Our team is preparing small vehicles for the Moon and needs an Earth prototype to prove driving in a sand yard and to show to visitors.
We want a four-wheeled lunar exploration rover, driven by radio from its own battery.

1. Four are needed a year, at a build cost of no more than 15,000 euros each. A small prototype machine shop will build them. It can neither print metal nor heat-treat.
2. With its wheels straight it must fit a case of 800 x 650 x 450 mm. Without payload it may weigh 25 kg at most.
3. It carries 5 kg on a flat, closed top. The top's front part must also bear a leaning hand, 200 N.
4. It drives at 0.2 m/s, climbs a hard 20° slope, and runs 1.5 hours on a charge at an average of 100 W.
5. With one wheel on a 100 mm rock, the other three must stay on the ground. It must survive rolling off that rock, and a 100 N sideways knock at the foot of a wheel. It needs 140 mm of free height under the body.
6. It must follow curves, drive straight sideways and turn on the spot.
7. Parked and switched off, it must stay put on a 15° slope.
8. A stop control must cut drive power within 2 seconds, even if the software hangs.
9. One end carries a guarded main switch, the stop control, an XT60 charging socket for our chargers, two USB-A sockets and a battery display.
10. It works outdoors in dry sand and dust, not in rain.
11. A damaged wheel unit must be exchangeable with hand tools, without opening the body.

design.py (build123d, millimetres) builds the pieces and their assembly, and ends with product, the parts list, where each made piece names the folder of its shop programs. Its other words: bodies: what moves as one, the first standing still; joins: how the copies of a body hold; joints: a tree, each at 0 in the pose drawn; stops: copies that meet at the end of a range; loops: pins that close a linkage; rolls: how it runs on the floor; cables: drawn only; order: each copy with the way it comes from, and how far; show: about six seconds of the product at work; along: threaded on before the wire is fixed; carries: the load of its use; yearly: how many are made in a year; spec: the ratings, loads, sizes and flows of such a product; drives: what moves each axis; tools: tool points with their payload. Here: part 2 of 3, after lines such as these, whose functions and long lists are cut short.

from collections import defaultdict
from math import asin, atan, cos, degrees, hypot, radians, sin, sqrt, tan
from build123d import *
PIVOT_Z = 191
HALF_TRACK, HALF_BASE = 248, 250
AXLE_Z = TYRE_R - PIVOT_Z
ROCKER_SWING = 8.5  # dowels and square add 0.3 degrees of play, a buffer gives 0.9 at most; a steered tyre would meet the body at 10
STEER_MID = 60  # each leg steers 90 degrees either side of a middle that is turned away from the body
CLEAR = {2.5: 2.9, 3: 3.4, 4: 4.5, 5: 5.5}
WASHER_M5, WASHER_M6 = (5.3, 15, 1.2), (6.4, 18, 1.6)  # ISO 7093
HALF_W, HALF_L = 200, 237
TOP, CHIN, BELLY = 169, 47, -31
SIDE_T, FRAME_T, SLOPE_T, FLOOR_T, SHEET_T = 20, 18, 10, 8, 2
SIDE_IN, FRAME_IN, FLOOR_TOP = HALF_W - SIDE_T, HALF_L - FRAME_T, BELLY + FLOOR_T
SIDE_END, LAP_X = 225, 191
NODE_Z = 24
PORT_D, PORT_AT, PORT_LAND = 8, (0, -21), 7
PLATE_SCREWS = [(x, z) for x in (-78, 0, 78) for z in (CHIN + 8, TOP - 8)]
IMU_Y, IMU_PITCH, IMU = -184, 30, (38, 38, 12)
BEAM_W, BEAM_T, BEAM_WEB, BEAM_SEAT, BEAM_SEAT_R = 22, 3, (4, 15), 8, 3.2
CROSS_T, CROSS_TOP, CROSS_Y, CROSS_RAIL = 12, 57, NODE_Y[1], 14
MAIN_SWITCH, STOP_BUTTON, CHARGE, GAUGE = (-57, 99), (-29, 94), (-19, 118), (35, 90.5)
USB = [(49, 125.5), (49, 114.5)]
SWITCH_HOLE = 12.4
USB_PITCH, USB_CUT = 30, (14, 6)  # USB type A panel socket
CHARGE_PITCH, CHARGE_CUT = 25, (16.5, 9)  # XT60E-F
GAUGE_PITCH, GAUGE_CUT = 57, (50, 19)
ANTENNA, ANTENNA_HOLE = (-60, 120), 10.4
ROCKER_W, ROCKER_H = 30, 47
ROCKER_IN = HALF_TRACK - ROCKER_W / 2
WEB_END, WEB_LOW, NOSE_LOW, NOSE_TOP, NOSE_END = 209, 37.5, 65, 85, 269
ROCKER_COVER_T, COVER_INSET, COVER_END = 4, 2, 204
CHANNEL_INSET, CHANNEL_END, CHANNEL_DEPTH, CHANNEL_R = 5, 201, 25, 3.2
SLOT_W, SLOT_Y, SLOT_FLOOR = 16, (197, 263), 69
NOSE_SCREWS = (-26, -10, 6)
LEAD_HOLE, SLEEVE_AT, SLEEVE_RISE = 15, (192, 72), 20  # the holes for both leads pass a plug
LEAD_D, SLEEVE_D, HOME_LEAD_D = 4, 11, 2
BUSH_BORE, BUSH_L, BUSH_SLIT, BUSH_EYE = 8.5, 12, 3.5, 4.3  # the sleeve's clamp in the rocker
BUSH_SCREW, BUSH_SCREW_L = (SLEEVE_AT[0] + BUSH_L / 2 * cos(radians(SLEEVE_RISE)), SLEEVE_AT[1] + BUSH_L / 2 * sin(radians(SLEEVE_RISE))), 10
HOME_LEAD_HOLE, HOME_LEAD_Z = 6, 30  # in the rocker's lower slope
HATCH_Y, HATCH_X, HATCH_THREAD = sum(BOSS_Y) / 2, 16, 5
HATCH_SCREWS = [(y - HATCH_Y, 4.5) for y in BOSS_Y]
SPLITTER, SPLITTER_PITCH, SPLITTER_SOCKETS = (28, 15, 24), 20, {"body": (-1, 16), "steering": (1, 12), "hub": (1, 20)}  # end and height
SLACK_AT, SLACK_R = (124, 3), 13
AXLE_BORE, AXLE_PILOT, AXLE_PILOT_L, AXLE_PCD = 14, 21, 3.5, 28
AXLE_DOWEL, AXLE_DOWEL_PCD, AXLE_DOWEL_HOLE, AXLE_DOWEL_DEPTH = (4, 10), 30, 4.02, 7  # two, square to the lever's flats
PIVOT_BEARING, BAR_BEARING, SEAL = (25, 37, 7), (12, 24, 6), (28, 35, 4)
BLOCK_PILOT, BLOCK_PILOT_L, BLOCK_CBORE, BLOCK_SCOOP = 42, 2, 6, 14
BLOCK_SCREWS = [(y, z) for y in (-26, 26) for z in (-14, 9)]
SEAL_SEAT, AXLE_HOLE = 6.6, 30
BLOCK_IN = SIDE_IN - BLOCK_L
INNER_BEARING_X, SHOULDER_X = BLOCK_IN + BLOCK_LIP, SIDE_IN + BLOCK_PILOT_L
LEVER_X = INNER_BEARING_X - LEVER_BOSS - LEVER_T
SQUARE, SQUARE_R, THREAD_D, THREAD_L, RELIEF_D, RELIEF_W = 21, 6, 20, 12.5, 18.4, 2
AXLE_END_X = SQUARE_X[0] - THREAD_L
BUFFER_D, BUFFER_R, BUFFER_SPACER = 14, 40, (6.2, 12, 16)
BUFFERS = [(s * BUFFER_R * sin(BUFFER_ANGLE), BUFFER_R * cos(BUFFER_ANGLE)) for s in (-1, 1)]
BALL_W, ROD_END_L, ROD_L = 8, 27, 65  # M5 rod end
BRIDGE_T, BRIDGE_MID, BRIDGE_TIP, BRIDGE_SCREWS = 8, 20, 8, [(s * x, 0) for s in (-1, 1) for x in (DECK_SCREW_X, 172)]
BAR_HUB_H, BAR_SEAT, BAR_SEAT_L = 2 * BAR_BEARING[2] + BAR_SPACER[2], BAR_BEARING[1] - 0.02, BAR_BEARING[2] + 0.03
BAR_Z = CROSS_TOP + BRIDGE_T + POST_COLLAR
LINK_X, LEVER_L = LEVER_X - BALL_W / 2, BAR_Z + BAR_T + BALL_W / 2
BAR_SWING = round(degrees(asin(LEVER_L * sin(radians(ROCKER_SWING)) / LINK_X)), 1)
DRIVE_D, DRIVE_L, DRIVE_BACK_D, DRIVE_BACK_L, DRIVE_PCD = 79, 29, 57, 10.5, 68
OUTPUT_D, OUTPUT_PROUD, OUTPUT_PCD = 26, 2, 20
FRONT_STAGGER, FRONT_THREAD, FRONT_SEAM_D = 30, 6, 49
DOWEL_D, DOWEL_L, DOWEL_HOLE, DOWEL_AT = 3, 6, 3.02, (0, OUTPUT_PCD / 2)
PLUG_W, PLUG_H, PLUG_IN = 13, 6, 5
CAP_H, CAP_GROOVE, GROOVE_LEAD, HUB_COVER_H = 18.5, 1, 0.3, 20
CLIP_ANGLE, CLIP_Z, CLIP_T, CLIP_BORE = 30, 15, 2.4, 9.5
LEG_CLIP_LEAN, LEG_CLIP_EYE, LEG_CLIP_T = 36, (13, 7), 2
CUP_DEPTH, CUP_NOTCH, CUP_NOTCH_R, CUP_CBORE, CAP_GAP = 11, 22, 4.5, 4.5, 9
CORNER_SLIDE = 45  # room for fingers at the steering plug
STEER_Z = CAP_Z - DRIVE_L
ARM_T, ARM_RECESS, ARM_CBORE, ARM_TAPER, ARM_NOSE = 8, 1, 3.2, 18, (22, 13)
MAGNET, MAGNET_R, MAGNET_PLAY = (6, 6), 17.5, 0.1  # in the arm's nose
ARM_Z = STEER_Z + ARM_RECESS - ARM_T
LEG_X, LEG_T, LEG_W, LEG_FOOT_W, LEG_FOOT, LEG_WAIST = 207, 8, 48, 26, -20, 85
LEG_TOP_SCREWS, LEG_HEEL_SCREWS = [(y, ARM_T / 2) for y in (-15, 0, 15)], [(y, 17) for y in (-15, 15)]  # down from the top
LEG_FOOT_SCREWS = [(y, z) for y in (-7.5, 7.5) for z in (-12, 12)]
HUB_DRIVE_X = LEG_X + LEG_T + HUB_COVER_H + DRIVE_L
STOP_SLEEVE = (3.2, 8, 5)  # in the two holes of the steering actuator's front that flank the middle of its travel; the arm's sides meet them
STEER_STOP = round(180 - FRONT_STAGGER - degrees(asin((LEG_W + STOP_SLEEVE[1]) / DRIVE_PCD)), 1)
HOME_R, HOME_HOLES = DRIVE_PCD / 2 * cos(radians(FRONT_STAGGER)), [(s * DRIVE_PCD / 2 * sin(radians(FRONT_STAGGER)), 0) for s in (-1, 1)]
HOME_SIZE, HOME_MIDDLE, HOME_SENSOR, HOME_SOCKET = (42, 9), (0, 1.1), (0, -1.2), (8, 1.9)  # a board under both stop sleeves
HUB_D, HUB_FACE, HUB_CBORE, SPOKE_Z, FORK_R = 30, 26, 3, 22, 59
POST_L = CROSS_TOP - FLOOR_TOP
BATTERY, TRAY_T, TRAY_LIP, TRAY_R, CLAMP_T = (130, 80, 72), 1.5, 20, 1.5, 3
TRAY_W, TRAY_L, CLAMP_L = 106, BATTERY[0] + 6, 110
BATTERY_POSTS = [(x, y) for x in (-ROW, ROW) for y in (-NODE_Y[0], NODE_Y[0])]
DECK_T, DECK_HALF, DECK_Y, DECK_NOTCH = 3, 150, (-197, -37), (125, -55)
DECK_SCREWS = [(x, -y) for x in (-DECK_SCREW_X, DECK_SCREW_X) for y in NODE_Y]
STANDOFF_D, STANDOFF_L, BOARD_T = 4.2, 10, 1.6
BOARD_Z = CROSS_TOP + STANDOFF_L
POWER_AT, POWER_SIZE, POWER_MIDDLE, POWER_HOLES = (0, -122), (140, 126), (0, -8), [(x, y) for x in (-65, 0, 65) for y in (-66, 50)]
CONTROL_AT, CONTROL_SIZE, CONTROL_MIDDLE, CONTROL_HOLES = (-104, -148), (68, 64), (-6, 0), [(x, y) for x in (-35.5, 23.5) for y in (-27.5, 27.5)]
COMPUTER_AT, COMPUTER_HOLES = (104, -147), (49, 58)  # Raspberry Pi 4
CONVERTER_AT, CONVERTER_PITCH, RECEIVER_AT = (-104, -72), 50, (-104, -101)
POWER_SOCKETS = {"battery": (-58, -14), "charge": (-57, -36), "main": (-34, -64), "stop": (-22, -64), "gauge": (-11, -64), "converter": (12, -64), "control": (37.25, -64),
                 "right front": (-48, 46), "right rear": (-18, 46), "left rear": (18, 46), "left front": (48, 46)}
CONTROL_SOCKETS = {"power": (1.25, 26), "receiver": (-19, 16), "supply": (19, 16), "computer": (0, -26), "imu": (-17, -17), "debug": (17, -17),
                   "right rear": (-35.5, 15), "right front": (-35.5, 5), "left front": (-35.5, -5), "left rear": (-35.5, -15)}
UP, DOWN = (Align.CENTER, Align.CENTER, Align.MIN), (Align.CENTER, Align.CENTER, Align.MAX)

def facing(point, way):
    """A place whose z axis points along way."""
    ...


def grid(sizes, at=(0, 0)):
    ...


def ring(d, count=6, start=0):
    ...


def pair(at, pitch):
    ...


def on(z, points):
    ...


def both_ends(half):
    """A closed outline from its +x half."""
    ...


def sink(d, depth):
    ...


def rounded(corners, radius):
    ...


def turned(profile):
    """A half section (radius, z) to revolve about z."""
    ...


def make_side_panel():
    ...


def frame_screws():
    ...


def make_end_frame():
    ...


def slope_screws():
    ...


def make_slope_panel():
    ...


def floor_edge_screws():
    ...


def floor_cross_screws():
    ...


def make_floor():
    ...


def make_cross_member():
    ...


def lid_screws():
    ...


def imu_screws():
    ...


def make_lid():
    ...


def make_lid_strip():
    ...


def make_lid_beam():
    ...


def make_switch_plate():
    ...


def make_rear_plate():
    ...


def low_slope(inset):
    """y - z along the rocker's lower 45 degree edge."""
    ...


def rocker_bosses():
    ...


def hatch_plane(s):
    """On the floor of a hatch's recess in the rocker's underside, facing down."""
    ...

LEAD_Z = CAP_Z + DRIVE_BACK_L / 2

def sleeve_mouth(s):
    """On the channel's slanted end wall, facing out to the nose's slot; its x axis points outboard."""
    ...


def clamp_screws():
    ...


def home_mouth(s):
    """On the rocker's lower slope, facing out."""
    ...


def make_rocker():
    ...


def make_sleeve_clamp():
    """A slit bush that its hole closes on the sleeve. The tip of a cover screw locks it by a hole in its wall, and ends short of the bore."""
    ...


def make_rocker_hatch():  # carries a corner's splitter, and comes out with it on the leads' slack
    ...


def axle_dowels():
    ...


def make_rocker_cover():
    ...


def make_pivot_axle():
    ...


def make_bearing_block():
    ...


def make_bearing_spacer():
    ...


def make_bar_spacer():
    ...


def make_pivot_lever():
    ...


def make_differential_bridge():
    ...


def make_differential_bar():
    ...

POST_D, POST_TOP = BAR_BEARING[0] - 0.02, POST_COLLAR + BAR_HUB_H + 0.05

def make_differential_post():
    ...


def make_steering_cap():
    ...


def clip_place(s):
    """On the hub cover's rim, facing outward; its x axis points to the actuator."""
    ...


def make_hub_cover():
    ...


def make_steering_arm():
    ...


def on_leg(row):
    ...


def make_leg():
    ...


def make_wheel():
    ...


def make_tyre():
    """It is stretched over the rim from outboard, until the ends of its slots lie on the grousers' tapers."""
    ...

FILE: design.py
# ================================================================ Deck, battery holder and boards
def deck_standoffs():
    boards = [(at[0] + x, at[1] + y) for at, holes in ((POWER_AT, POWER_HOLES), (CONTROL_AT, CONTROL_HOLES)) for x, y in holes]
    return boards, grid(COMPUTER_HOLES, COMPUTER_AT)


def converter_screws():
    return pair(CONVERTER_AT, CONVERTER_PITCH)


def make_deck():
    with BuildPart() as deck:
        extrude(rounded(both_ends([(DECK_HALF, DECK_Y[0]), (DECK_HALF, DECK_Y[1]), (DECK_NOTCH[0], DECK_Y[1]), DECK_NOTCH]), 4), DECK_T)
        for places, d in ((DECK_SCREWS, CLEAR[4]), (sum(deck_standoffs(), []), STANDOFF_D), (converter_screws(), 3)):
            with Locations(*on(DECK_T, places)):
                sink(d, DECK_T)
    return deck.part


def make_battery_tray():
    with BuildPart() as tray:
        with BuildSketch(Plane.XZ) as section:
            RectangleRounded(TRAY_L, 2 * TRAY_LIP + 10, TRAY_R + TRAY_T, align=(Align.CENTER, Align.MIN))
            with Locations((0, TRAY_T)):
                RectangleRounded(TRAY_L - 2 * TRAY_T, 2 * TRAY_LIP, TRAY_R, align=(Align.CENTER, Align.MIN), mode=Mode.SUBTRACT)
            Rectangle(TRAY_L, TRAY_LIP, align=(Align.CENTER, Align.MIN), mode=Mode.INTERSECT)
        extrude(amount=TRAY_W / 2, both=True)
        with Locations(*on(TRAY_T, BATTERY_POSTS)):
            sink(CLEAR[4], TRAY_T)
    return tray.part


def make_battery_clamp():
    with BuildPart() as clamp:
        with BuildSketch():
            RectangleRounded(CLAMP_L, TRAY_W, 6)
            with Locations(*BATTERY_POSTS):
                Circle(CLEAR[4] / 2, mode=Mode.SUBTRACT)
        extrude(amount=CLAMP_T)
    return clamp.part


BOARD_R, BOARD_HOLE = 3, 3.2
MAIN_FUSE, FUSE_PEG = (-38, -14), 2.4  # ATO fuse holder


def bare_board(size, middle, holes):
    with BuildSketch() as outline:
        with Locations(middle):
            RectangleRounded(*size, BOARD_R)
        with Locations(*holes):
            Circle(BOARD_HOLE / 2, mode=Mode.SUBTRACT)
    return outline.sketch


def make_power_board():
    with BuildPart() as board:
        extrude(bare_board(POWER_SIZE, POWER_MIDDLE, POWER_HOLES), BOARD_T)
        with Locations((*MAIN_FUSE, BOARD_T)):
            sink(FUSE_PEG, BOARD_T)
    return board.part


def make_controller_board():
    with BuildPart() as board:
        extrude(bare_board(CONTROL_SIZE, CONTROL_MIDDLE, CONTROL_HOLES), BOARD_T)
    return board.part


def make_home_sensor_board():
    with BuildPart() as board:
        extrude(bare_board(HOME_SIZE, HOME_MIDDLE, HOME_HOLES), BOARD_T)
    return board.part


# ================================================================ Bought units
OUTPUT_L, PLUG_Z = 14, DRIVE_L + DRIVE_BACK_L / 2
HUB_LEAD_R = DRIVE_D / 2 + 8


def front_holes():
    return ring(DRIVE_PCD, start=FRONT_STAGGER)


def make_actuator_case():
    with BuildPart() as case:
        r, front = DRIVE_D / 2, OUTPUT_PROUD
        rings = [p for k in range(5) for z in [front + 3.5 + 4.6 * k] for p in ((r, z), (r - 1, z + 0.4), (r - 1, z + 1.4), (r, z + 1.8))]
        revolve(turned([(0, front), (r - 1, front), (r, front + 1), *rings, (r, DRIVE_L), (DRIVE_BACK_D / 2, DRIVE_L), (DRIVE_BACK_D / 2, DRIVE_L + DRIVE_BACK_L - 1),
                        (DRIVE_BACK_D / 2 - 1, DRIVE_L + DRIVE_BACK_L), (0, DRIVE_L + DRIVE_BACK_L)]), Axis.Z)
        with PolarLocations(r + 0.9, 24, 7.5):
            Cylinder(1.6, DRIVE_L - 1.5, align=UP, mode=Mode.SUBTRACT)
        Cylinder(OUTPUT_D / 2 + 0.03, OUTPUT_L + 0.03, align=UP, mode=Mode.SUBTRACT)
        with Locations(*on(DRIVE_L, ring(DRIVE_PCD))):
            sink(3, 8)
        with Locations(*[facing(p, (0, 0, -1)) for p in on(front, front_holes())]):
            sink(3, FRONT_THREAD)
        with BuildSketch(Plane.XY.offset(front)):
            Circle(FRONT_SEAM_D / 2)
            Circle(FRONT_SEAM_D / 2 - 0.5, mode=Mode.SUBTRACT)
        extrude(amount=0.5, mode=Mode.SUBTRACT)
        with Locations((0, -DRIVE_BACK_D / 2, PLUG_Z)):
            Box(PLUG_W - 0.04, 2 * PLUG_IN, PLUG_H - 0.04, mode=Mode.SUBTRACT)
    return case.part


def make_actuator_output():
    with BuildPart() as output:
        Cylinder(OUTPUT_D / 2, OUTPUT_L, align=UP)
        with Locations(*[facing(p, (0, 0, -1)) for p in on(0, ring(OUTPUT_PCD))]):
            sink(3, 8)
        with Locations(*[facing(p, (0, 0, -1)) for p in on(0, ring(OUTPUT_PCD, 2, 90))]):
            sink(DOWEL_D, DOWEL_L / 2)
    return output.part


def make_pin(d, length, edge=0.3):
    with BuildPart() as pin:
        Cylinder(d / 2, length, align=UP)
        chamfer(pin.edges().filter_by(GeomType.CIRCLE), edge)
    return pin.part


STEER_PLUG_L = 14


def make_straight_plug():
    with BuildPart() as plug:
        Box(PLUG_W, PLUG_H, STEER_PLUG_L, align=UP)
    return plug.part


def make_angled_plug():
    with BuildPart() as plug:
        reach = HUB_LEAD_R - DRIVE_BACK_D / 2 + PLUG_IN
        Box(PLUG_W, PLUG_H, reach, align=UP)
        with Locations((0, 0, reach)):
            Cylinder(6.5, PLUG_W + 5, rotation=(0, 90, 0))
    return plug.part


def splitter_socket(name):
    """On the socket's floor, facing out."""
    end, height = SPLITTER_SOCKETS[name]
    return Plane((end * (SPLITTER[0] / 2 - PLUG_IN), 0, height), x_dir=(0, 1, 0), z_dir=(end, 0, 0)).location


def make_splitter():
    with BuildPart() as splitter:
        Box(*SPLITTER, align=UP)
        with Locations(*[splitter_socket(name) for name in SPLITTER_SOCKETS]):
            Box(PLUG_W - 0.04, PLUG_H - 0.04, PLUG_IN, align=UP, mode=Mode.SUBTRACT)
        with Locations(*[facing(p, (0, 0, -1)) for p in on(0, pair((0, 0), SPLITTER_PITCH))]):
            sink(3, 8)
    return splitter.part


def make_ring(bore, outside, width):
    with BuildPart() as part:
        Cylinder(outside / 2, width, align=UP)
        Cylinder(bore / 2, width, align=UP, mode=Mode.SUBTRACT)
    return part.part


def make_bearing(size, land):
    """Inner ring, and outer ring with its balls and seals."""
    return make_ring(size[0], land, size[2]), make_ring(land + 0.5, size[1], size[2])


def make_shaft_seal():
    with BuildPart() as seal:
        r, outside, w = SEAL[0] / 2 - 0.15, SEAL[1] / 2 + 0.1, SEAL[2]
        revolve(turned([(r, 1), (r + 1, 0.5), (r + 1.3, 2.8), (outside - 1, 2.8), (outside - 1, 0), (outside, 0), (outside, w), (r + 0.6, w)]), Axis.Z)
    return seal.part


def make_grommet(cable, hole, length):
    with BuildPart() as grommet:
        bore, r, flange = cable / 2 + 0.15, hole / 2 + 0.2, hole / 2 + 0.75
        revolve(turned([(bore, -length), (r - 0.5, -length), (r, 0.5 - length), (r, 0), (flange, 0), (flange, 1), (bore, 1)]), Axis.Z)
    return grommet.part


def make_port_plug():
    with BuildPart() as plug:
        r = PORT_D / 2 + 0.15
        revolve(turned([(0, -6), (r - 0.5, -6), (r, -5.5), (r, 0), (r + 1, 0), (r + 0.5, 0.8), (0, 0.8)]), Axis.Z)
    return plug.part


HUB_CLIP_EYE = (CLIP_Z - DRIVE_BACK_L / 2, HUB_LEAD_R - DRIVE_D / 2)


def make_cable_clip(screw, eye, tab, wall, width):
    with BuildPart() as clip:
        with BuildSketch(Plane.XZ):
            Polygon((-screw, 0), (eye[0], 0), (eye[0], tab), (-screw, tab), align=None)
            with Locations(eye):
                Circle(CLIP_BORE / 2 + wall)
                Circle(CLIP_BORE / 2, mode=Mode.SUBTRACT)
        extrude(amount=width / 2, both=True)
        Cylinder(CLEAR[screw] / 2, tab, align=UP, mode=Mode.SUBTRACT)
    return clip.part


def make_lock_nut():
    with BuildPart() as nut:
        revolve(turned([(THREAD_D / 2, 0), (16, 0), (16, 6.6), (13.5, 6.6), (13.5, 9.6), (THREAD_D / 2, 9.6)]), Axis.Z)
        with PolarLocations(16, 4):
            Box(4, 4, 6.6, align=UP, mode=Mode.SUBTRACT)
    return nut.part


def make_rod_end_ball():
    with BuildPart() as ball:
        Sphere(5.55)
        Box(12, 12, BALL_W, mode=Mode.INTERSECT)
        Cylinder(2.5, BALL_W, mode=Mode.SUBTRACT)
    return ball.part


def make_rod_end():
    with BuildPart() as eye:
        Cylinder(9, 6)
        with Locations((10, 0, 0)):
            Box(8, 7, 5)
        with Locations(facing((ROD_END_L, 0, 0), (1, 0, 0))):
            Cylinder(4.5, 14, align=DOWN)
            sink(5, 10)
        Sphere(5.6, mode=Mode.SUBTRACT)
    return eye.part


def make_rod():
    with BuildPart() as rod:
        Cylinder(2.5, ROD_L, align=DOWN)
    return rod.part


def make_nut(d, across, height):
    with BuildPart() as nut:
        with BuildSketch():
            RegularPolygon(across / 2, 6, major_radius=False)
            Circle(d / 2, mode=Mode.SUBTRACT)
        extrude(amount=height)
    return nut.part


def make_hex_post():
    with BuildPart() as post:
        with BuildSketch():
            RegularPolygon(3.5, 6, major_radius=False)
        extrude(amount=POST_L)
        Cylinder(2, 8, align=DOWN)
        with Locations((0, 0, POST_L)):
            sink(4, 10)
    return post.part


def make_button_screw(d, length):
    head, high, key = {2.5: (4.7, 1.4, 1.5), 3: (5.7, 1.65, 2), 4: (7.6, 2.2, 2.5)}[d]
    with BuildPart() as screw:
        with BuildSketch(Plane.XZ):
            with BuildLine():
                Polyline((0.2 * head, high), (0, high), (0, -length), (0.39 * d, -length), (d / 2, 0.12 * d - length), (d / 2, 0), (head / 2, 0), (head / 2, 0.15 * high))
                RadiusArc((head / 2, 0.15 * high), (0.2 * head, high), -0.6 * head)
            make_face()
        revolve(axis=Axis.Z)
        with BuildSketch(Plane.XY.offset(high)):
            RegularPolygon(key / 2, 6, major_radius=False)
        extrude(amount=-0.6 * high, mode=Mode.SUBTRACT)
    return screw.part


def make_cap_screw(d, length):
    head, key = {2: (3.8, 1.5), 3: (5.5, 2.5), 4: (7, 3), 5: (8.5, 4), 6: (10, 5)}[d]
    with BuildPart() as screw:
        revolve(turned([(0, -length), (0.39 * d, -length), (d / 2, 0.12 * d - length), (d / 2, 0), (head / 2, 0), (head / 2, 0.9 * d), (head / 2 - 0.1 * d, d), (0, d)]), Axis.Z)
        with BuildSketch(Plane.XY.offset(d)):
            RegularPolygon(key / 2, 6, major_radius=False)
        extrude(amount=-0.55 * d, mode=Mode.SUBTRACT)
    return screw.part


def make_block(size, radius=2):
    with BuildPart() as block:
        with BuildSketch():
            RectangleRounded(size[0], size[1], radius)
        extrude(amount=size[2])
    return block.part


PAD = (90, 66, POST_L - BATTERY[2])
RECEIVER, CONVERTER = (40, 24, 10), (42, 28, 16)


def make_imu():
    with BuildPart() as imu:
        Box(*IMU, align=DOWN)
        with Locations(*on(0, grid((IMU_PITCH, IMU_PITCH)))):
            sink(3, 7)
    return imu.part


def make_converter():
    with BuildPart() as converter:
        Box(*CONVERTER, align=UP)
        Box(CONVERTER_PITCH + 8, 12, 2, align=UP)
        with Locations(*on(2, pair((0, 0), CONVERTER_PITCH))):
            sink(CLEAR[3], 2)
    return converter.part


def make_computer():
    with BuildPart() as computer:
        with BuildSketch():
            with Locations((0, 10)):
                RectangleRounded(56, 85, 3)
            with Locations(*grid(COMPUTER_HOLES)):
                Circle(2.7 / 2, mode=Mode.SUBTRACT)
        extrude(amount=BOARD_T)
        for at, size in (((19, 44), (14, 17, 16)), ((1, 44), (14, 17, 16)), ((-18, 43), (16, 20, 13.5)), ((-4, -3), (15, 15, 2.5)), ((-24.5, 0), (5, 50, 8.5)), ((25, -21), (6, 9, 3.2))):
            with Locations((*at, BOARD_T)):
                Box(*size, align=UP)
    return computer.part


def make_antenna():
    with BuildPart() as antenna:
        Cylinder(20, 10, align=UP)
        fillet(antenna.edges().sort_by(Axis.Z)[-1], 4)
        Cylinder(5, 12, align=DOWN)
    return antenna.part


def make_main_switch():
    """Stands on the plate's back."""
    with BuildPart() as switch:
        Box(15, 28, 18, align=DOWN)
        Cylinder(6, 12, align=UP)
        with Locations(Pos(0, 0, 10) * Rot(-9, 0, 0)):
            Cone(1.6, 2.6, 18, align=UP)
            with Locations((0, 0, 18)):
                Sphere(2.7)
        with Locations(*[(0, y, -18) for y in (-9, 0, 9)]):
            Box(6.3, 0.8, 7, align=DOWN)
    return switch.part


GUARD_W, GUARD_HINGE = 17, (21, 6)


def make_guard_base():
    with BuildPart() as base:
        with Locations((0, 6, 0)):
            Box(GUARD_W, 40, 1.5, align=UP)
        with Locations((0, GUARD_HINGE[0], 0)):
            Box(GUARD_W - 3, 8, GUARD_HINGE[1] + 2, align=UP)
        Cylinder(SWITCH_HOLE / 2, 1.5, align=UP, mode=Mode.SUBTRACT)
    return base.part


def make_guard_cover():
    with BuildPart() as cover:
        with BuildSketch(Plane.YZ) as side:
            Polygon((17, 2), (13, 19), (8, 25), (8, 32), (17, 37), (19, 45), (23, 45), (28, 28), (27, 2), align=None)
            fillet(side.vertices(), 1.5)
        extrude(amount=GUARD_W / 2, both=True)
        with BuildSketch(Plane.YZ):
            Polygon((0, 0), (0, 35), (18, 35), (21, 42), (26.3, 28), (25.3, 0), align=None)
        extrude(amount=GUARD_W / 2 - 1.5, both=True, mode=Mode.SUBTRACT)
    return cover.part


def make_stop_button():
    with BuildPart() as button:
        revolve(turned([(0, -22), (5, -22), (5, -14), (6, -14), (6, 0), (7, 0), (7, 0.8), (6, 1.6), (4.5, 1.6), (4.5, 3.5), (0, 3.8)]), Axis.Z)
    return button.part


CHARGE_FLANGE = (34, 16, 3.5)


def make_charge_socket():
    with BuildPart() as socket:
        with BuildSketch():
            RectangleRounded(*CHARGE_FLANGE[:2], 5)
        extrude(amount=CHARGE_FLANGE[2])
        Box(CHARGE_CUT[0] - 0.6, CHARGE_CUT[1] - 0.6, 12, align=DOWN)
        with Locations((0, 0, CHARGE_FLANGE[2])):
            Box(13, 6, 7, align=DOWN, mode=Mode.SUBTRACT)
        with Locations(*on(CHARGE_FLANGE[2], pair((0, 0), CHARGE_PITCH))):
            sink(2.5, CHARGE_FLANGE[2])
    return socket.part


def make_socket_cap():
    with BuildPart() as cap:
        with BuildSketch():
            RectangleRounded(32, 11, 3)
            RectangleRounded(23, 16, 3)
            with Locations((0, 9)):
                RectangleRounded(8, 7, 1)
        extrude(amount=5)
        Box(13.1, 6.1, 5, align=DOWN)
    return cap.part


def make_usb_socket():
    """Stands on the plate's back."""
    with BuildPart() as socket:
        with BuildSketch():
            SlotOverall(USB_PITCH + 8, 10)
        extrude(amount=-7)
        Box(18, 10, 24, align=DOWN)
        Box(12.5, 5.1, 9, align=DOWN, mode=Mode.SUBTRACT)
        with Locations((0, 1, -0.5)):
            Box(11, 1.8, 8.5, align=DOWN)
        with Locations(*on(0, pair((0, 0), USB_PITCH))):
            sink(3, 7)
    return socket.part


GAUGE_GLASS, GAUGE_H, GAUGE_BEZEL = (46, 14, 1), 3, 0.5


def make_gauge():
    with BuildPart() as gauge:
        with BuildSketch():
            RectangleRounded(53, 23, 2)
        extrude(amount=GAUGE_H)
        with BuildSketch():
            SlotCenterToCenter(GAUGE_PITCH, 6)
        extrude(amount=2)
        Box(GAUGE_CUT[0] - 0.6, GAUGE_CUT[1] - 0.6, 11, align=DOWN)
        with Locations((0, 0, GAUGE_H)):
            Box(GAUGE_GLASS[0] - 1, GAUGE_GLASS[1] - 1, GAUGE_BEZEL, align=DOWN, mode=Mode.SUBTRACT)
        with Locations((0, 0, GAUGE_H - GAUGE_BEZEL)):
            Box(*GAUGE_GLASS, align=DOWN, mode=Mode.SUBTRACT)
        with Locations(*on(2, pair((0, 0), GAUGE_PITCH))):
            sink(2.2, 2)
    return gauge.part


def make_gauge_glass():
    with BuildPart() as glass:
        Box(*GAUGE_GLASS, align=UP)
    return glass.part


# ================================================================ Where each copy stands, and the order of assembly
PLACES, BODIES, JOINS = defaultdict(list), defaultdict(list), []
CHASSIS = Pos(0, 0, PIVOT_Z)
HALF_TURN = Rot(0, 0, 180)
SIDES = {"left": CHASSIS, "right": CHASSIS * HALF_TURN}
ENDS = {"front": CHASSIS, "rear": CHASSIS * HALF_TURN}
FLIP = Rot(180, 0, 0)


def upright(x, y=0, z=0):
    """A piece that stands along the rover, its z axis pointing outboard."""
    return Plane((x, y, z), x_dir=(0, 1, 0), z_dir=(1, 0, 0)).location


def across(y):
    """A piece that stands across the rover, its z axis pointing to the near end."""
    return Plane((0, -y, 0), x_dir=(1, 0, 0), z_dir=(0, -1, 0)).location


def spot(frame, *point):
    return [round(v, 3) + 0 for v in (frame * Pos(*point)).position]


def way(frame, *direction):
    return [round(v, 4) + 0 for v in ((frame * Pos(*direction)).position - frame.position).normalized()]


def fit(piece, place, body="chassis"):
    PLACES[piece].append(place)
    BODIES[body].append(f"{piece}-{len(PLACES[piece])}")
    return BODIES[body][-1]


def put(copies, frame=None, direction=(0, 0, 1), travel=40):
    copies = [copies] if isinstance(copies, str) else list(copies)
    return {"put": copies, **({"from": way(frame, *direction), "travel": travel} if frame else {})}


def screws(piece, frame, z, points, body="chassis", under=False, travel=30):
    """Screws whose heads bear at height z of the frame, from above or from under it."""
    copies = [fit(piece, frame * Pos(x, y, z) * (FLIP if under else Pos()), body) for x, y in points]
    return put(copies, frame, (0, 0, -1 if under else 1), travel)


def group(name, steps, frame, direction, travel):
    return [{"group": name, "steps": steps}, put("@" + name, frame, direction, travel)]


def join(a, b, how):
    JOINS.append([a, b, how])


JOINTS, LOOPS, STOPS, DRIVES, WHEELS, CABLES = [], [], [], [], [], []
PLUG_PLACE = Plane((0, PLUG_IN - DRIVE_BACK_D / 2, PLUG_Z), x_dir=(1, 0, 0), z_dir=(0, -1, 0)).location


def drive_unit(frame, joint, fixed, moving, plug, cup, height):
    """An actuator with its plug, screwed into its cup."""
    case, output = fit("Actuator case", frame, fixed), fit("Actuator output", frame, moving)
    DRIVES.append({"joint": joint, "by": [case, output], "rated": 3, "peak": 9, "speed": 1190, "brake": False})
    lead, back = fit(plug, frame * PLUG_PLACE, fixed), frame * Pos(0, 0, DRIVE_L)
    join(lead, case, "press")  # a plug that its contacts hold, and that pulls out by hand
    return [put([case, output]), put(lead, frame, (0, -1, 0), 20), put(fit(cup, back, fixed), frame, travel=20),
            screws("Cap screw M3x20", back, height - CUP_CBORE, ring(DRIVE_PCD), fixed)]


def home_place(e):
    """On the underside of a corner's sensor board, between its screws; its y axis points away from the steering axis."""
    return Pos(HALF_TRACK, e * HALF_BASE, STEER_Z + OUTPUT_PROUD - STOP_SLEEVE[2] - BOARD_T) * Rot(0, 0, -e * STEER_MID - 90) * Pos(0, HOME_R)


def leg_clip_place(e):
    """On the leg's inboard face, at the heel's outer screw; its x axis points to the clip's eye."""
    lean = radians(LEG_CLIP_LEAN)
    return Plane((*on_leg(LEG_HEEL_SCREWS)[e > 0], 0), x_dir=(e * cos(lean), -sin(lean), 0), z_dir=(0, 0, -1)).location


def corner(side, end):
    """Steering unit, leg, hub drive and wheel. It comes up beyond its place, takes its steering lead there, and slides in along the nose."""
    frame, name = SIDES[side], f"{side} {end}"
    e = 1 if (side == "left") == (end == "rear") else -1
    rocker, leg, wheel, y = f"{side} rocker", f"{name} leg", f"{name} wheel", e * HALF_BASE
    steer = frame * Pos(HALF_TRACK, y, STEER_Z) * (HALF_TURN if e < 0 else Pos())
    arm, plate = frame * Pos(HALF_TRACK, y, ARM_Z), frame * upright(LEG_X, y, AXLE_Z)
    hub, rim = frame * upright(HUB_DRIVE_X, y, AXLE_Z) * Rot(0, 180, 0), frame * upright(HALF_TRACK, y, AXLE_Z)
    ends = [round(s * STEER_STOP - e * STEER_MID, 1) for s in (-1, 1)]
    JOINTS.append({"name": f"{name} steering", "type": "hinge", "on": rocker, "moves": leg, "at": spot(steer, 0, 0, 0), "axis": [0, 0, 1], "range": ends})
    JOINTS.append({"name": wheel, "type": "hinge", "on": leg, "moves": wheel, "at": spot(hub, 0, 0, 0), "axis": [1, 0, 0]})
    steps = drive_unit(steer, f"{name} steering", rocker, leg, "Straight plug", "Steering cap", CAP_H)
    home = frame * home_place(e)
    sleeves = screws("Stop sleeve", home, BOARD_T + STOP_SLEEVE[2], HOME_HOLES, rocker, under=True)
    dowel, crank = fit("Dowel", arm * Pos(*DOWEL_AT, ARM_T - ARM_RECESS - DOWEL_L / 2), leg), fit("Steering arm", arm, leg)
    magnet = fit("Magnet", arm * Pos(MAGNET_R, 0, ARM_T - MAGNET[1]), leg)
    join(dowel, DRIVES[-1]["by"][1], "press")
    join(magnet, crank, "glue")
    STOPS.extend({"joint": f"{name} steering", "at": at, "between": [crank, sleeve]} for at, sleeve in zip(ends, sleeves["put"]))
    steps += [sleeves, put(fit("Home sensor board", home, rocker), home, (0, 0, -1), 20), screws("Button screw M3x12", home, 0, HOME_HOLES, rocker, under=True),
              put(dowel, arm, (0, 0, -1), 20), *group(f"{name} arm with magnet", [put(crank), put(magnet, arm, travel=20)], arm, (0, 0, -1), 20),
              screws("Cap screw M3x10", arm, ARM_CBORE, ring(OUTPUT_PCD), leg, under=True)]
    hub_steps = drive_unit(hub, wheel, leg, wheel, "Angled plug", "Hub cover", HUB_COVER_H)
    hub_steps += [put(fit("Leg", plate, leg), plate, (0, 0, -1), 20), screws("Button screw M4x14", plate, 0, LEG_FOOT_SCREWS, leg, under=True)]
    clip = hub * Pos(0, 0, DRIVE_L) * clip_place(e).location
    hub_steps += [put(fit("Cable clip", clip, leg), clip, travel=20), screws("Button screw M3x8", clip, CLIP_T, [(0, 0)], leg)]
    steps += group(f"{name} hub drive", hub_steps, plate, (0, 0, -1), 80)
    clip = plate * leg_clip_place(e)
    steps += [screws("Button screw M4x12", plate, 0, on_leg(LEG_TOP_SCREWS), leg, under=True), screws("Button screw M4x10", plate, 0, [on_leg(LEG_HEEL_SCREWS)[e < 0]], leg, under=True),
              put(fit("Leg clip", clip, leg), clip, travel=20), screws("Button screw M4x12", clip, LEG_CLIP_T, [(0, 0)], leg)]
    spokes, tyre = fit("Wheel", rim, wheel), fit("Tyre", rim, wheel)
    join(tyre, spokes, "glue")
    WHEELS.append([wheel, tyre])
    steps += group(f"{name} tyre on rim", [put(spokes), put(tyre, rim, travel=70)], rim, (0, 0, 1), 80) + [screws("Cap screw M3x12", rim, HUB_FACE - HUB_CBORE, ring(OUTPUT_PCD), wheel)]
    nose = [(HALF_TRACK, e * (HALF_BASE + v)) for v in NOSE_SCREWS]
    path = [[0, CORNER_SLIDE if end == "rear" else -CORNER_SLIDE, 0], [0, 0, -60]]
    return [{"group": f"{name} corner", "steps": steps}, {"put": [f"@{name} corner"], "path": path}, screws("Cap screw M4x10", frame, SLOT_FLOOR, nose, rocker)]


def side_wall(side):
    """A side panel with its seal, bearings, block and buffers."""
    frame, rocker = SIDES[side], f"{side} rocker"
    wall, block = frame * upright(SIDE_IN), frame * upright(BLOCK_IN)
    panel, seal = fit("Side panel", wall), fit("Shaft seal", wall * Pos(0, 0, SEAL_SEAT - SEAL[2]))
    join(seal, panel, "press")
    bearing = lambda x: put([fit("Pivot bearing inner", frame * upright(x), rocker), fit("Pivot bearing outer", frame * upright(x))], block, travel=50)
    steps = [put(fit("Bearing block", block)), bearing(INNER_BEARING_X), put(fit("Bearing spacer", frame * upright(INNER_BEARING_X + PIVOT_BEARING[2]), rocker), block),
             bearing(SHOULDER_X - PIVOT_BEARING[2])]
    steps = [put(panel), put(seal, wall, (0, 0, -1), 20)] + group(f"{side} bearing block", steps, wall, (0, 0, -1), 20)
    steps += [screws("Cap screw M4x40", block, BLOCK_CBORE, BLOCK_SCREWS, under=True, travel=50)]
    spacers, buffers = [screws(piece, block, 0, BUFFERS, under=True) for piece in ("Buffer spacer", "Buffer")]
    steps += [spacers, buffers, screws("Washer M6", block, -BUFFER_SPACER[2], BUFFERS, under=True), screws("Cap screw M6x30", block, -BUFFER_SPACER[2] - WASHER_M6[2], BUFFERS, under=True, travel=40)]
    return group(f"{side} wall", steps, wall, (0, 0, 1), 80) + [screws("Button screw M4x30", wall, SIDE_T, pair((0, NODE_Z), 2 * CROSS_Y), travel=40)], buffers["put"]


def grommets(arm, rocker, body):
    """The steering and sensor leads are threaded into the rocker first; the slit grommets go round them and into their holes from outside."""
    steps = []
    for s in (-1, 1):
        for piece, mouth, travel in (("Lead grommet", facing((s * WEB_END, LEAD_Z, ROCKER_W / 2), (s, 0, 0)), 70), ("Sensor grommet", home_mouth(s).location, 20)):
            bush = fit(piece, arm * mouth, body)
            join(bush, rocker, "press")
            steps.append(put(bush, arm * mouth, travel=travel))
    return steps


def sleeve_clamps(arm, body):
    """Once a corner is screwed on, its hub lead is threaded into the rocker, and the sleeve is clamped at its length."""
    mouths = [arm * sleeve_mouth(s).location for s in (-1, 1)]
    return [put(fit("Sleeve clamp", mouth, body), mouth, travel=50) for mouth in mouths] + [screws(f"Button screw M4x{BUSH_SCREW_L}", arm, 0, clamp_screws(), body, under=True)]


def splitter_place(s):
    """On the hatch's inner face; its x axis points to the corner."""
    return Plane(hatch_plane(s).origin, x_dir=(s, 0, 0), z_dir=(0, 1, 0)).location

def hatch(arm, s, body):
    """A corner's three leads are plugged in below the rocker; then the hatch closes."""
    under, top = arm * hatch_plane(s).location, arm * splitter_place(s)
    splitter = fit("Splitter", top, body)
    steps = [put(fit("Rocker hatch", under, body)), put(splitter, top), screws("Button screw M3x8", under, SHEET_T, pair((0, 0), SPLITTER_PITCH), body)]
    for name in SPLITTER_SOCKETS:
        plug = fit("Straight plug", top * splitter_socket(name), body)
        join(plug, splitter, "press")  # a plug that its contacts hold, and that pulls out by hand
        steps.append(put(plug, top * splitter_socket(name), travel=20))
    return group(splitter + " on its hatch", steps, under, (0, 0, 1), 40) + [screws("Button screw M3x6", under, SHEET_T, HATCH_SCREWS, body)]


def rocker_arm(side, buffers):
    """A rocker with its axle and both corners, then its lever inside the body."""
    frame, body, sign = SIDES[side], f"{side} rocker", 1 if side == "left" else -1
    arm = frame * upright(ROCKER_IN)
    rocker, axle = fit("Rocker", arm, body), fit("Pivot axle", arm, body)
    dowels = screws("Axle dowel", arm, ROCKER_COVER_T - AXLE_DOWEL[1], axle_dowels(), body)
    JOINS.extend([dowel, axle, "press"] for dowel in dowels["put"])
    steps = [put(axle), dowels, put(fit("Rocker cover", arm, body), arm, travel=20), screws("Cap screw M4x12", arm, ROCKER_COVER_T, ring(AXLE_PCD), body),
             put(rocker, arm), screws("Button screw M4x12", arm, 0, rocker_bosses(), body, under=True), *grommets(arm, rocker, body)]
    steps = group(body + " arm", steps + corner(side, "front") + corner(side, "rear") + sleeve_clamps(arm, body) + hatch(arm, -1, body) + hatch(arm, 1, body), arm, (0, 0, 1), 130)
    lever = fit("Pivot lever", frame * upright(LEVER_X), body)
    JOINTS.insert(0, {"name": body, "type": "hinge", "on": "chassis", "moves": body, "at": spot(frame, SHOULDER_X, 0, 0), "axis": [1, 0, 0], "range": [-ROCKER_SWING, ROCKER_SWING]})
    STOPS.extend({"joint": body, "at": s * sign * ROCKER_SWING, "between": [lever, buffer]} for s, buffer in zip((1, -1), buffers))
    return steps + [put(lever, arm, (0, 0, -1)), put(fit("Lock nut", frame * upright(LEVER_X) * FLIP, body), arm, (0, 0, -1), 20)]


def differential():
    """The bridge, the bar on its post, and the two links."""
    bridge, post, bar = [CHASSIS * Pos(0, CROSS_Y, z) for z in (CROSS_TOP, CROSS_TOP + BRIDGE_T, BAR_Z)]
    JOINTS.append({"name": "differential", "type": "hinge", "on": "chassis", "moves": "differential bar", "at": spot(bar, 0, 0, 0), "axis": [0, 0, 1], "range": [-BAR_SWING, BAR_SWING]})
    beam = fit("Differential bar", bar, "differential bar")
    lower, upper = [[fit("Bar bearing inner", bar * Pos(0, 0, z)), fit("Bar bearing outer", bar * Pos(0, 0, z), "differential bar")] for z in (0, BAR_HUB_H - BAR_BEARING[2])]
    JOINS.extend([outer, beam, "press"] for _, outer in (lower, upper))
    hub = [put(beam), put(lower, bar, (0, 0, -1), 20), put(fit("Bar spacer", bar * Pos(0, 0, BAR_BEARING[2])), bar), put(upper, bar, travel=20)]
    steps = [put(fit("Differential bridge", bridge), bridge, travel=130), screws("Button screw M4x16", bridge, BRIDGE_T, BRIDGE_SCREWS),
             put(fit("Differential post", post), bar), *group("bar with bearings", hub, bar, (0, 0, 1), 30),
             put(fit("Washer M5", post * Pos(0, 0, POST_TOP)), bar), screws("Cap screw M5x40", post, POST_TOP + WASHER_M5[2], [(0, 0)], travel=50)]
    for side, s in (("left", 1), ("right", -1)):
        link = f"{side} link"
        at_lever = CHASSIS * Plane((s * LINK_X, 0, LEVER_L), x_dir=(0, 1, 0), z_dir=(-s, 0, 0)).location
        at_bar = CHASSIS * Plane((s * LINK_X, CROSS_Y, LEVER_L), x_dir=(0, -1, 0), z_dir=(0, 0, 1)).location
        parts, bolts = [put(fit("Link rod", at_lever * facing(((CROSS_Y + ROD_L) / 2, 0, 0), (1, 0, 0)), link))], []
        for eye, body in ((at_lever, f"{side} rocker"), (at_bar, "differential bar")):
            parts += [put(fit("Thin nut M5", eye * facing((ROD_END_L, 0, 0), (1, 0, 0)), link), eye, (-1, 0, 0), 20),
                      put([fit("Rod end", eye, link), fit("Rod end ball", eye, body)], eye, (-1, 0, 0), 20)]
            bolts.append(screws("Cap screw M5x16", eye, BALL_W / 2, [(0, 0)], body))
        steps += group(link + " rod", parts, bar, (0, 0, 1), 40) + bolts
        JOINTS.append({"name": link, "type": "ball", "on": f"{side} rocker", "moves": link, "at": spot(at_lever, 0, 0, 0), "axis": [1, 0, 0], "range": {"tilt": [-10, 10], "lean": [-10, 10], "turn": [-25, 25]}})
        LOOPS.append({"type": "ball", "between": [link, "differential bar"], "at": spot(at_bar, 0, 0, 0), "axis": [0, 0, 1]})
    return steps


PLATE_FACE = across(HALF_L) * Pos(0, 0, SHEET_T)


def switch_plate():
    """The front plate with its switches, sockets and gauge."""
    face = CHASSIS * PLATE_FACE
    at = lambda xy, z=0: face * Pos(*xy, z)
    steps = [put(fit("Switch plate", at((0, 0), -SHEET_T))), put(fit("Main switch", at(MAIN_SWITCH, -SHEET_T)), face, (0, 0, -1), 40),
             put([fit("Guard base", at(MAIN_SWITCH)), fit("Guard cover", at(MAIN_SWITCH))], face, travel=50), put(fit("Switch nut", at(MAIN_SWITCH, 1.5)), face, travel=60),
             put(fit("Stop button", at(STOP_BUTTON)), face), put(fit("Switch nut", at(STOP_BUTTON, -SHEET_T) * FLIP), face, (0, 0, -1))]
    socket, cap = fit("Charge socket", at(CHARGE)), fit("Socket cap", at(CHARGE, CHARGE_FLANGE[2]))
    gauge = [fit("Battery gauge", at(GAUGE)), fit("Gauge display", at(GAUGE, GAUGE_H - GAUGE_BEZEL - GAUGE_GLASS[2]))]
    join(cap, socket, "press")  # a soft cap that pulls out by hand
    steps += [put(socket, face), screws("Button screw M2.5x5", face, -SHEET_T, pair(CHARGE, CHARGE_PITCH), under=True), put(cap, face),
              put([fit("USB socket", at(p, -SHEET_T)) for p in USB], face, (0, 0, -1)), screws("Button screw M3x8", face, 0, [p for u in USB for p in pair(u, USB_PITCH)]),
              put(gauge, face), screws("Cap screw M2x5", face, 2, pair(GAUGE, GAUGE_PITCH))]
    return group("switch plate", steps, face, (0, 0, 1), 50) + [screws("Button screw M4x8", face, 0, PLATE_SCREWS)]


def rear_plate():
    face = ENDS["rear"] * PLATE_FACE
    steps = [put(fit("Rear plate", face * Pos(0, 0, -SHEET_T))), put(fit("Antenna", face * Pos(*ANTENNA, 0)), face), put(fit("Antenna nut", face * Pos(*ANTENNA, -SHEET_T) * FLIP), face, (0, 0, -1))]
    return group("rear plate", steps, face, (0, 0, 1), 30) + [screws("Button screw M4x8", face, 0, PLATE_SCREWS)]


def electronics():
    """The deck with its boards, then the battery under its clamp."""
    base, floor = CHASSIS * Pos(0, 0, CROSS_TOP), CHASSIS * Pos(0, 0, FLOOR_TOP)
    deck = fit("Deck", base)
    steps = [put(deck)]
    for piece, places in zip(("Standoff M3", "Standoff M2.5"), deck_standoffs()):
        copies = [fit(piece, base * Pos(*p)) for p in places]
        JOINS.extend([c, deck, "press"] for c in copies)
        steps.append(put(copies, base, (0, 0, -1), 20))
    receiver = fit("Receiver", base * Pos(*RECEIVER_AT, DECK_T))
    join(receiver, deck, "glue")  # double-sided tape
    steps += [put([fit(piece, base * Pos(*at, STANDOFF_L)) for piece, at in (("Power board", POWER_AT), ("Controller board", CONTROL_AT), ("Computer", COMPUTER_AT))], base),
              screws("Button screw M3x6", base, STANDOFF_L + BOARD_T, deck_standoffs()[0]), screws("Button screw M2.5x5", base, STANDOFF_L + BOARD_T, deck_standoffs()[1]),
              put([receiver, fit("Converter", base * Pos(*CONVERTER_AT, DECK_T))], base), screws("Button screw M3x6", base, DECK_T + 2, converter_screws())]
    steps = ([screws("Hex post", floor, 0, [p for p in DECK_SCREWS if p[1] > -CROSS_Y])] + group("deck with boards", steps, base, (0, 0, 1), 140)
             + [screws("Button screw M4x10", base, DECK_T, DECK_SCREWS), put(fit("Battery tray", floor), floor, travel=220), screws("Hex post", floor, TRAY_T, BATTERY_POSTS),
                put(fit("Battery", floor * Pos(0, 0, TRAY_T)), floor, travel=220)])
    clamp, pad = fit("Battery clamp", base * Pos(0, 0, TRAY_T)), fit("Foam pad", base * Pos(0, 0, TRAY_T - PAD[2]))
    join(pad, clamp, "glue")
    return steps + group("clamp with pad", [put(clamp), put(pad, base, (0, 0, -1))], base, (0, 0, 1), 140) + [screws("Button screw M4x10", base, TRAY_T + CLAMP_T, BATTERY_POSTS)]


def build_order():
    floor = CHASSIS * Plane((0, 0, FLOOR_TOP), x_dir=(0, 1, 0), z_dir=(0, 0, -1)).location
    steps = [put(fit("Floor", floor)), put([fit("Cross member", frame * across(CROSS_Y)) for frame in ENDS.values()], CHASSIS),
             screws("Button screw M4x16", floor, FLOOR_T, floor_cross_screws())]
    buffers = {}
    for side in SIDES:
        wall, buffers[side] = side_wall(side)
        steps += wall
    steps.append(screws("Button screw M4x14", floor, FLOOR_T, floor_edge_screws()))
    for frame in ENDS.values():
        end, slope = frame * across(FRAME_IN), frame * Plane((0, -SIDE_END, CHIN), x_dir=(1, 0, 0), z_dir=(0, -1, -1)).location
        panel, plug = fit("Slope panel", slope), fit("Port plug", slope * Pos(*PORT_AT))
        join(plug, panel, "press")
        steps += [put(fit("End frame", end), end), screws("Button screw M4x20", end, FRAME_T, frame_screws()),
                  put(panel, slope), screws("Button screw M4x16", slope, 0, slope_screws()), put(plug, slope, travel=20)]
    for side in SIDES:
        steps += rocker_arm(side, buffers[side])
    steps += differential() + switch_plate() + rear_plate() + electronics()
    top = CHASSIS * Pos(0, 0, TOP)
    strip = [put(fit("Lid strip", top)), put(fit("Lid beam", top), top, (0, 0, -1)), put(fit("Inertial sensor", top * Pos(0, IMU_Y, -BEAM_T)), top, (0, 0, -1)),
             screws("Button screw M3x10", top, SHEET_T, imu_screws())]
    return steps + group("lid strip", strip, top, (0, 0, 1), 30) + [put(fit("Lid", top), top), screws("Button screw M4x8", top, SHEET_T, lid_screws())]


ORDER = build_order()


# ================================================================ Harness
def cable(d, finish, *points):
    """Each point: body, frame, place, direction."""
    CABLES.append({"d": d, "finish": finish, "through": [[body, spot(frame, *at), way(frame, *direction)] for body, frame, at, direction in points]})


def lead(d, finish, *points):
    cable(d, finish, *[("chassis", CHASSIS, at, direction) for at, direction in points])


def socket(board, sockets, name):
    return (board[0] + sockets[name][0], board[1] + sockets[name][1], BOARD_Z + BOARD_T)


def corner_cables(side, end):
    frame, rocker, leg = SIDES[side], f"{side} rocker", f"{side} {end} leg"
    s, e = (1 if side == "left" else -1), (1 if (side == "left") == (end == "rear") else -1)
    on_side = lambda body, *rows: [(body, frame, (x, e * y, z), (u, e * v, w)) for (x, y, z), (u, v, w) in rows]
    x, y, z = socket(POWER_AT, POWER_SOCKETS, f"{side} {end}")
    lane, plug_x, middle = 93 if end == "front" else 83, HUB_DRIVE_X - PLUG_Z, ROCKER_IN + HATCH_X
    tail = {name: ((middle, HATCH_Y + k * (SPLITTER[0] / 2 - PLUG_IN + STEER_PLUG_L), SHEET_T - ROCKER_H / 2 + height), (0, 1, 0)) for name, (k, height) in SPLITTER_SOCKETS.items()}

    def slack(x0, x1):
        """One turn in the rocker's elbow, which lets the hatch or the corner down."""
        return [((x0 + (x1 - x0) * min(a, 360) / 360, SLACK_AT[0] + SLACK_R * sin(radians(a)), SLACK_AT[1] - SLACK_R * cos(radians(a))), (0, cos(radians(a)), sin(radians(a))))
                for a in range(0, 406, 45)]

    cable(6, "black fabric", ("chassis", CHASSIS, (x, y, z), (0, 0, 1)), ("chassis", CHASSIS, (x, y, z + 18), (0, 0, 1)),
          ("chassis", CHASSIS, (s * (lane + abs(x)) / 2, y / 2 - 10, z + 50), (s * (lane - abs(x)), 55, 0)), ("chassis", CHASSIS, (s * lane, -20, z + 10), (0, 0, -1)),
          ("chassis", CHASSIS, (s * lane, -10, 32), (0, 0.3, -1)),
          *on_side(rocker, ((AXLE_END_X, 3.2, 0), (1, 0, 0)), ((ROCKER_IN - 1, 3.2, 0), (1, 0, 0)), ((middle + 2, 16, -1), (0.45, 1, -0.2)), tail["body"]))
    cable(LEAD_D, "black rubber", *on_side(rocker, tail["steering"], *slack(245, 240), ((245, 168, 41), (0.15, 1, 1)),
                                           ((HALF_TRACK, CHANNEL_END - 3, LEAD_Z), (0, 1, 0)), ((HALF_TRACK, HALF_BASE - DRIVE_BACK_D / 2 + PLUG_IN - STEER_PLUG_L, LEAD_Z), (0, 1, 0))))
    # The hub's lead runs on in a sleeve, a braid over foam hose, which the rocker's clamp and two clips squeeze onto it.
    # The free loop, 205 long, arches over the steering axis and swings round with the leg. Steering 30 degrees toward the body at full rocker swing, it clears the body by 7.
    c, n, rise, lean = cos(radians(CLIP_ANGLE)), sin(radians(CLIP_ANGLE)), radians(SLEEVE_RISE), radians(LEG_CLIP_LEAN)
    eye_y, eye_z = HALF_BASE + LEG_HEEL_SCREWS[1][0] + LEG_CLIP_EYE[0] * cos(lean), AXLE_Z + on_leg(LEG_HEEL_SCREWS)[1][1] - LEG_CLIP_EYE[0] * sin(lean)
    loop = on_side(rocker, *[((HALF_TRACK, SLEEVE_AT[0] + d * cos(rise), SLEEVE_AT[1] + d * sin(rise)), (0, cos(rise), sin(rise))) for d in (-3, BUSH_L)], ((246, 246, 92), (-0.15, 0.95, 0.26)))
    loop += on_side(leg, ((221, 302, 77), (-0.49, 0.43, -0.76)), ((204, 302, 37), (-0.22, -0.37, -0.9)),
                    *[((LEG_X - LEG_CLIP_EYE[1], eye_y - d * sin(lean), eye_z - d * cos(lean)), (0, -sin(lean), -cos(lean))) for d in (-5, 5)],
                    ((200.2, 262.6, -20.3), (0.12, -0.72, -0.69)), ((212.5, 249.3, -36.1), (0.78, -0.36, -0.51)), ((224.3, 241.1, -43.6), (0.58, -0.69, -0.44)), ((233, 221, -56), (0.11, -0.79, -0.61)),
                    ((plug_x, HALF_BASE - HUB_LEAD_R, AXLE_Z), (0, 0, -1)), ((plug_x, HALF_BASE - HUB_LEAD_R * c, AXLE_Z - HUB_LEAD_R * n), (0, n, -c)),
                    ((plug_x, HALF_BASE - 9, AXLE_Z - HUB_LEAD_R), (0, 1, 0)))
    cable(LEAD_D, "black rubber", *on_side(rocker, tail["hub"], *slack(250.5, 255.5), ((253, 164, 34), (-0.15, 1, 1.3))), *loop)
    cable(SLEEVE_D, "black fabric", *loop)
    # The home sensor's lead passes the axle above or below the looms, and lies along the rocker's cover.
    x, y, z = socket(CONTROL_AT, CONTROL_SOCKETS, f"{side} {end}")
    lane, level, wall, mouth = *((104, 5) if end == "front" else (74, -5)), ROCKER_IN + ROCKER_COVER_T + 2.3, low_slope(0) + HOME_LEAD_Z
    cable(HOME_LEAD_D, "black rubber", ("chassis", CHASSIS, (x, y, z), (0, 0, 1)), ("chassis", CHASSIS, (x, y, z + 14), (0, 0, 1)),
          ("chassis", CHASSIS, ((x + s * lane) / 2, y / 2 - 40, 130 + level / 2), (s * lane - x, 110, 0)), ("chassis", CHASSIS, (s * lane, -28, z + 10), (0, 0.3, -1)),
          ("chassis", CHASSIS, (s * lane, -10, 28), (0, 0.4, -1)),
          *on_side(rocker, ((AXLE_END_X - (8 - level) / 2, 0, level), (1, 0, 0)), ((ROCKER_IN + 2, 0, level), (1, 0, 0)), ((244, 10, 1.4 * level), (0, 1, 0.1 * level)),
                   ((wall, 50, 0.6 * level), (0, 1, 0)), ((wall, 104, -7), (0, 1, -0.4)), ((wall, 124, -15), (0, 1, 0)), ((wall, 150, 9), (0, 1, 1.2)), ((240, 163, 35), (0.3, 1, 0.7)),
                   *[((HALF_TRACK, mouth + d, HOME_LEAD_Z - d), (0, 1, -1)) for d in (-3, 2)]),
          (rocker, frame * home_place(e), (HOME_SOCKET[0], HOME_SOCKET[1] + 2.5, BOARD_T + 1.5), (0, -1, 0)))


def body_cables():
    rise, sink_, aft = (0, 0, 1), (0, 0, -1), (0, 1, 0)
    power = lambda name: socket(POWER_AT, POWER_SOCKETS, name)
    control = lambda name: socket(CONTROL_AT, CONTROL_SOCKETS, name)
    above = lambda p, h: (p[0], p[1], p[2] + h)
    behind = lambda at, depth: (at[0], depth - HALF_L - SHEET_T, at[1])

    def arch(d, finish, a, b, height):
        lead(d, finish, (a, rise), (((a[0] + b[0]) / 2, (a[1] + b[1]) / 2, BOARD_Z + height), (b[0] - a[0], b[1] - a[1], 0)), (b, sink_))

    pack = (-BATTERY[0] / 2 + 5, -20, FLOOR_TOP + TRAY_T + BATTERY[2])
    lead(8, "red rubber", (pack, rise), (above(pack, 45), rise), ((pack[0] + 2, -78, 140), (0, -1, 0)), (above(power("battery"), 25), sink_), (power("battery"), sink_))
    for d, finish, at, depth, name in ((4, "red rubber", MAIN_SWITCH, 27, "main"), (3, "red rubber", STOP_BUTTON, 22, "stop"), (4, "yellow rubber", CHARGE, 12, "charge"), (3, "black rubber", GAUGE, 11, "gauge")):
        lead(d, finish, (behind(at, depth), aft), (power(name), sink_))
    for at, x in zip(USB, (19, 1)):
        port = (COMPUTER_AT[0] + x, COMPUTER_AT[1] + 52.5, BOARD_Z + BOARD_T + 12)
        lead(4, "black rubber", (behind(at, 26), aft), ((port[0], port[1] + 10, at[1]), aft), ((port[0], port[1] + 32, (at[1] + port[2]) / 2), sink_),
             ((port[0], port[1] + 12, port[2]), (0, -1, 0)), (port, (0, -1, 0)))
    converter = lambda x: (CONVERTER_AT[0] + x, CONVERTER_AT[1], CROSS_TOP + DECK_T + CONVERTER[2])
    header = lambda y: (COMPUTER_AT[0] - 24.5, COMPUTER_AT[1] + y, BOARD_Z + BOARD_T + 8.5)
    receiver = lambda x: (RECEIVER_AT[0] + x, RECEIVER_AT[1], CROSS_TOP + DECK_T + RECEIVER[2])
    arch(3, "red rubber", power("converter"), converter(0), 48)
    arch(3, "red rubber", converter(12), header(-22), 90)
    arch(3, "red rubber", converter(-12), control("supply"), 36)
    arch(4, "grey rubber", power("control"), control("power"), 66)
    arch(3, "grey rubber", header(-14), control("computer"), 78)
    arch(3, "grey rubber", receiver(-10), control("receiver"), 24)
    lead(3, "grey rubber", ((-IMU[0] / 2, IMU_Y, TOP - BEAM_T - IMU[2] / 2), (-1, 0, 0)), (above(control("imu"), 25), sink_), (control("imu"), sink_))
    lead(3, "black rubber", (receiver(0), rise), ((-108, -60, 150), aft), ((-ANTENNA[0], HALF_L - 50, ANTENNA[1]), aft), ((-ANTENNA[0], HALF_L + SHEET_T - 12, ANTENNA[1]), aft))


for side_name in SIDES:
    for end_name in ENDS:
        corner_cables(side_name, end_name)
body_cables()


def copies(name, shape):
    return [shape.moved(place) for place in PLACES[name]]


if __name__ == "__main__":
    pivot_inner, pivot_outer = make_bearing(PIVOT_BEARING, 28.8)
    bar_inner, bar_outer = make_bearing(BAR_BEARING, 15.8)
    assembly = Compound(children=[
        *copies("Floor", make_floor()),  # Floor
        *copies("Cross member", make_cross_member()),  # Cross member
        *copies("Side panel", make_side_panel()),  # Side panel
        *copies("End frame", make_end_frame()),  # End frame
        *copies("Slope panel", make_slope_panel()),  # Slope panel
        *copies("Lid", make_lid()),  # Lid
        *copies("Lid strip", make_lid_strip()),  # Lid strip
        *copies("Lid beam", make_lid_beam()),  # Lid beam
        *copies("Switch plate", make_switch_plate()),  # Switch plate
        *copies("Rear plate", make_rear_plate()),  # Rear plate
        *copies("Rocker", make_rocker()),  # Rocker
        *copies("Rocker cover", make_rocker_cover()),  # Rocker cover
        *copies("Rocker hatch", make_rocker_hatch()),  # Rocker hatch
        *copies("Sleeve clamp", make_sleeve_clamp()),  # Sleeve clamp
        *copies("Pivot axle", make_pivot_axle()),  # Pivot axle
        *copies("Bearing block", make_bearing_block()),  # Bearing block
        *copies("Bearing spacer", make_bearing_spacer()),  # Bearing spacer
        *copies("Pivot lever", make_pivot_lever()),  # Pivot lever
        *copies("Differential bridge", make_differential_bridge()),  # Differential bridge
        *copies("Differential bar", make_differential_bar()),  # Differential bar
        *copies("Differential post", make_differential_post()),  # Differential post
        *copies("Bar spacer", make_bar_spacer()),  # Bar spacer
        *copies("Steering cap", make_steering_cap()),  # Steering cap
        *copies("Steering arm", make_steering_arm()),  # Steering arm
        *copies("Leg", make_leg()),  # Leg
        *copies("Hub cover", make_hub_cover()),  # Hub cover
        *copies("Wheel", make_wheel()),  # Wheel
        *copies("Tyre", make_tyre()),  # Tyre
        *copies("Deck", make_deck()),  # Deck
        *copies("Battery tray", make_battery_tray()),  # Battery tray
        *copies("Battery clamp", make_battery_clamp()),  # Battery clamp
        *copies("Power board", make_power_board()),  # Power board
        *copies("Controller board", make_controller_board()),  # Controller board
        *copies("Home sensor board", make_home_sensor_board()),  # Home sensor board
        *copies("Actuator case", make_actuator_case()),  # Actuator case
        *copies("Actuator output", make_actuator_output()),  # Actuator output
        *copies("Straight plug", make_straight_plug()),  # Straight plug
        *copies("Angled plug", make_angled_plug()),  # Angled plug
        *copies("Splitter", make_splitter()),  # Splitter
        *copies("Pivot bearing inner", pivot_inner),  # Pivot bearing inner
        *copies("Pivot bearing outer", pivot_outer),  # Pivot bearing outer
        *copies("Bar bearing inner", bar_inner),  # Bar bearing inner
        *copies("Bar bearing outer", bar_outer),  # Bar bearing outer
        *copies("Shaft seal", make_shaft_seal()),  # Shaft seal
        *copies("Dowel", make_pin(DOWEL_D, DOWEL_L)),  # Dowel
        *copies("Axle dowel", make_pin(*AXLE_DOWEL, 0.4)),  # Axle dowel
        *copies("Magnet", make_pin(*MAGNET, 0.15)),  # Magnet
        *copies("Stop sleeve", make_ring(*STOP_SLEEVE)),  # Stop sleeve
        *copies("Port plug", make_port_plug()),  # Port plug
        *copies("Lead grommet", make_grommet(LEAD_D, LEAD_HOLE, WEB_END - CHANNEL_END)),  # Lead grommet
        *copies("Sensor grommet", make_grommet(HOME_LEAD_D, HOME_LEAD_HOLE, CHANNEL_INSET)),  # Sensor grommet
        *copies("Cable clip", make_cable_clip(3, HUB_CLIP_EYE, CLIP_T, 1.5, 7)),  # Cable clip
        *copies("Leg clip", make_cable_clip(4, LEG_CLIP_EYE, LEG_CLIP_T, 1.75, 9)),  # Leg clip
        *copies("Lock nut", make_lock_nut()),  # Lock nut
        *copies("Buffer spacer", make_ring(*BUFFER_SPACER)),  # Buffer spacer
        *copies("Buffer", make_ring(BUFFER_SPACER[1], BUFFER_D, BUFFER_SPACER[2])),  # Buffer
        *copies("Rod end", make_rod_end()),  # Rod end
        *copies("Rod end ball", make_rod_end_ball()),  # Rod end ball
        *copies("Link rod", make_rod()),  # Link rod
        *copies("Battery", make_block(BATTERY, 6)),  # Battery
        *copies("Foam pad", make_block(PAD)),  # Foam pad
        *copies("Computer", make_computer()),  # Computer
        *copies("Converter", make_converter()),  # Converter
        *copies("Receiver", make_block(RECEIVER)),  # Receiver
        *copies("Inertial sensor", make_imu()),  # Inertial sensor
        *copies("Antenna", make_antenna()),  # Antenna
        *copies("Main switch", make_main_switch()),  # Main switch
        *copies("Guard base", make_guard_base()),  # Guard base
        *copies("Guard cover", make_guard_cover()),  # Guard cover
        *copies("Stop button", make_stop_button()),  # Stop button
        *copies("Charge socket", make_charge_socket()),  # Charge socket
        *copies("Socket cap", make_socket_cap()),  # Socket cap
        *copies("USB socket", make_usb_socket()),  # USB socket
        *copies("Battery gauge", make_gauge()),  # Battery gauge
        *copies("Gauge display", make_gauge_glass()),  # Gauge display
        *copies("Switch nut", make_nut(12, 14, 2.5)),  # Switch nut
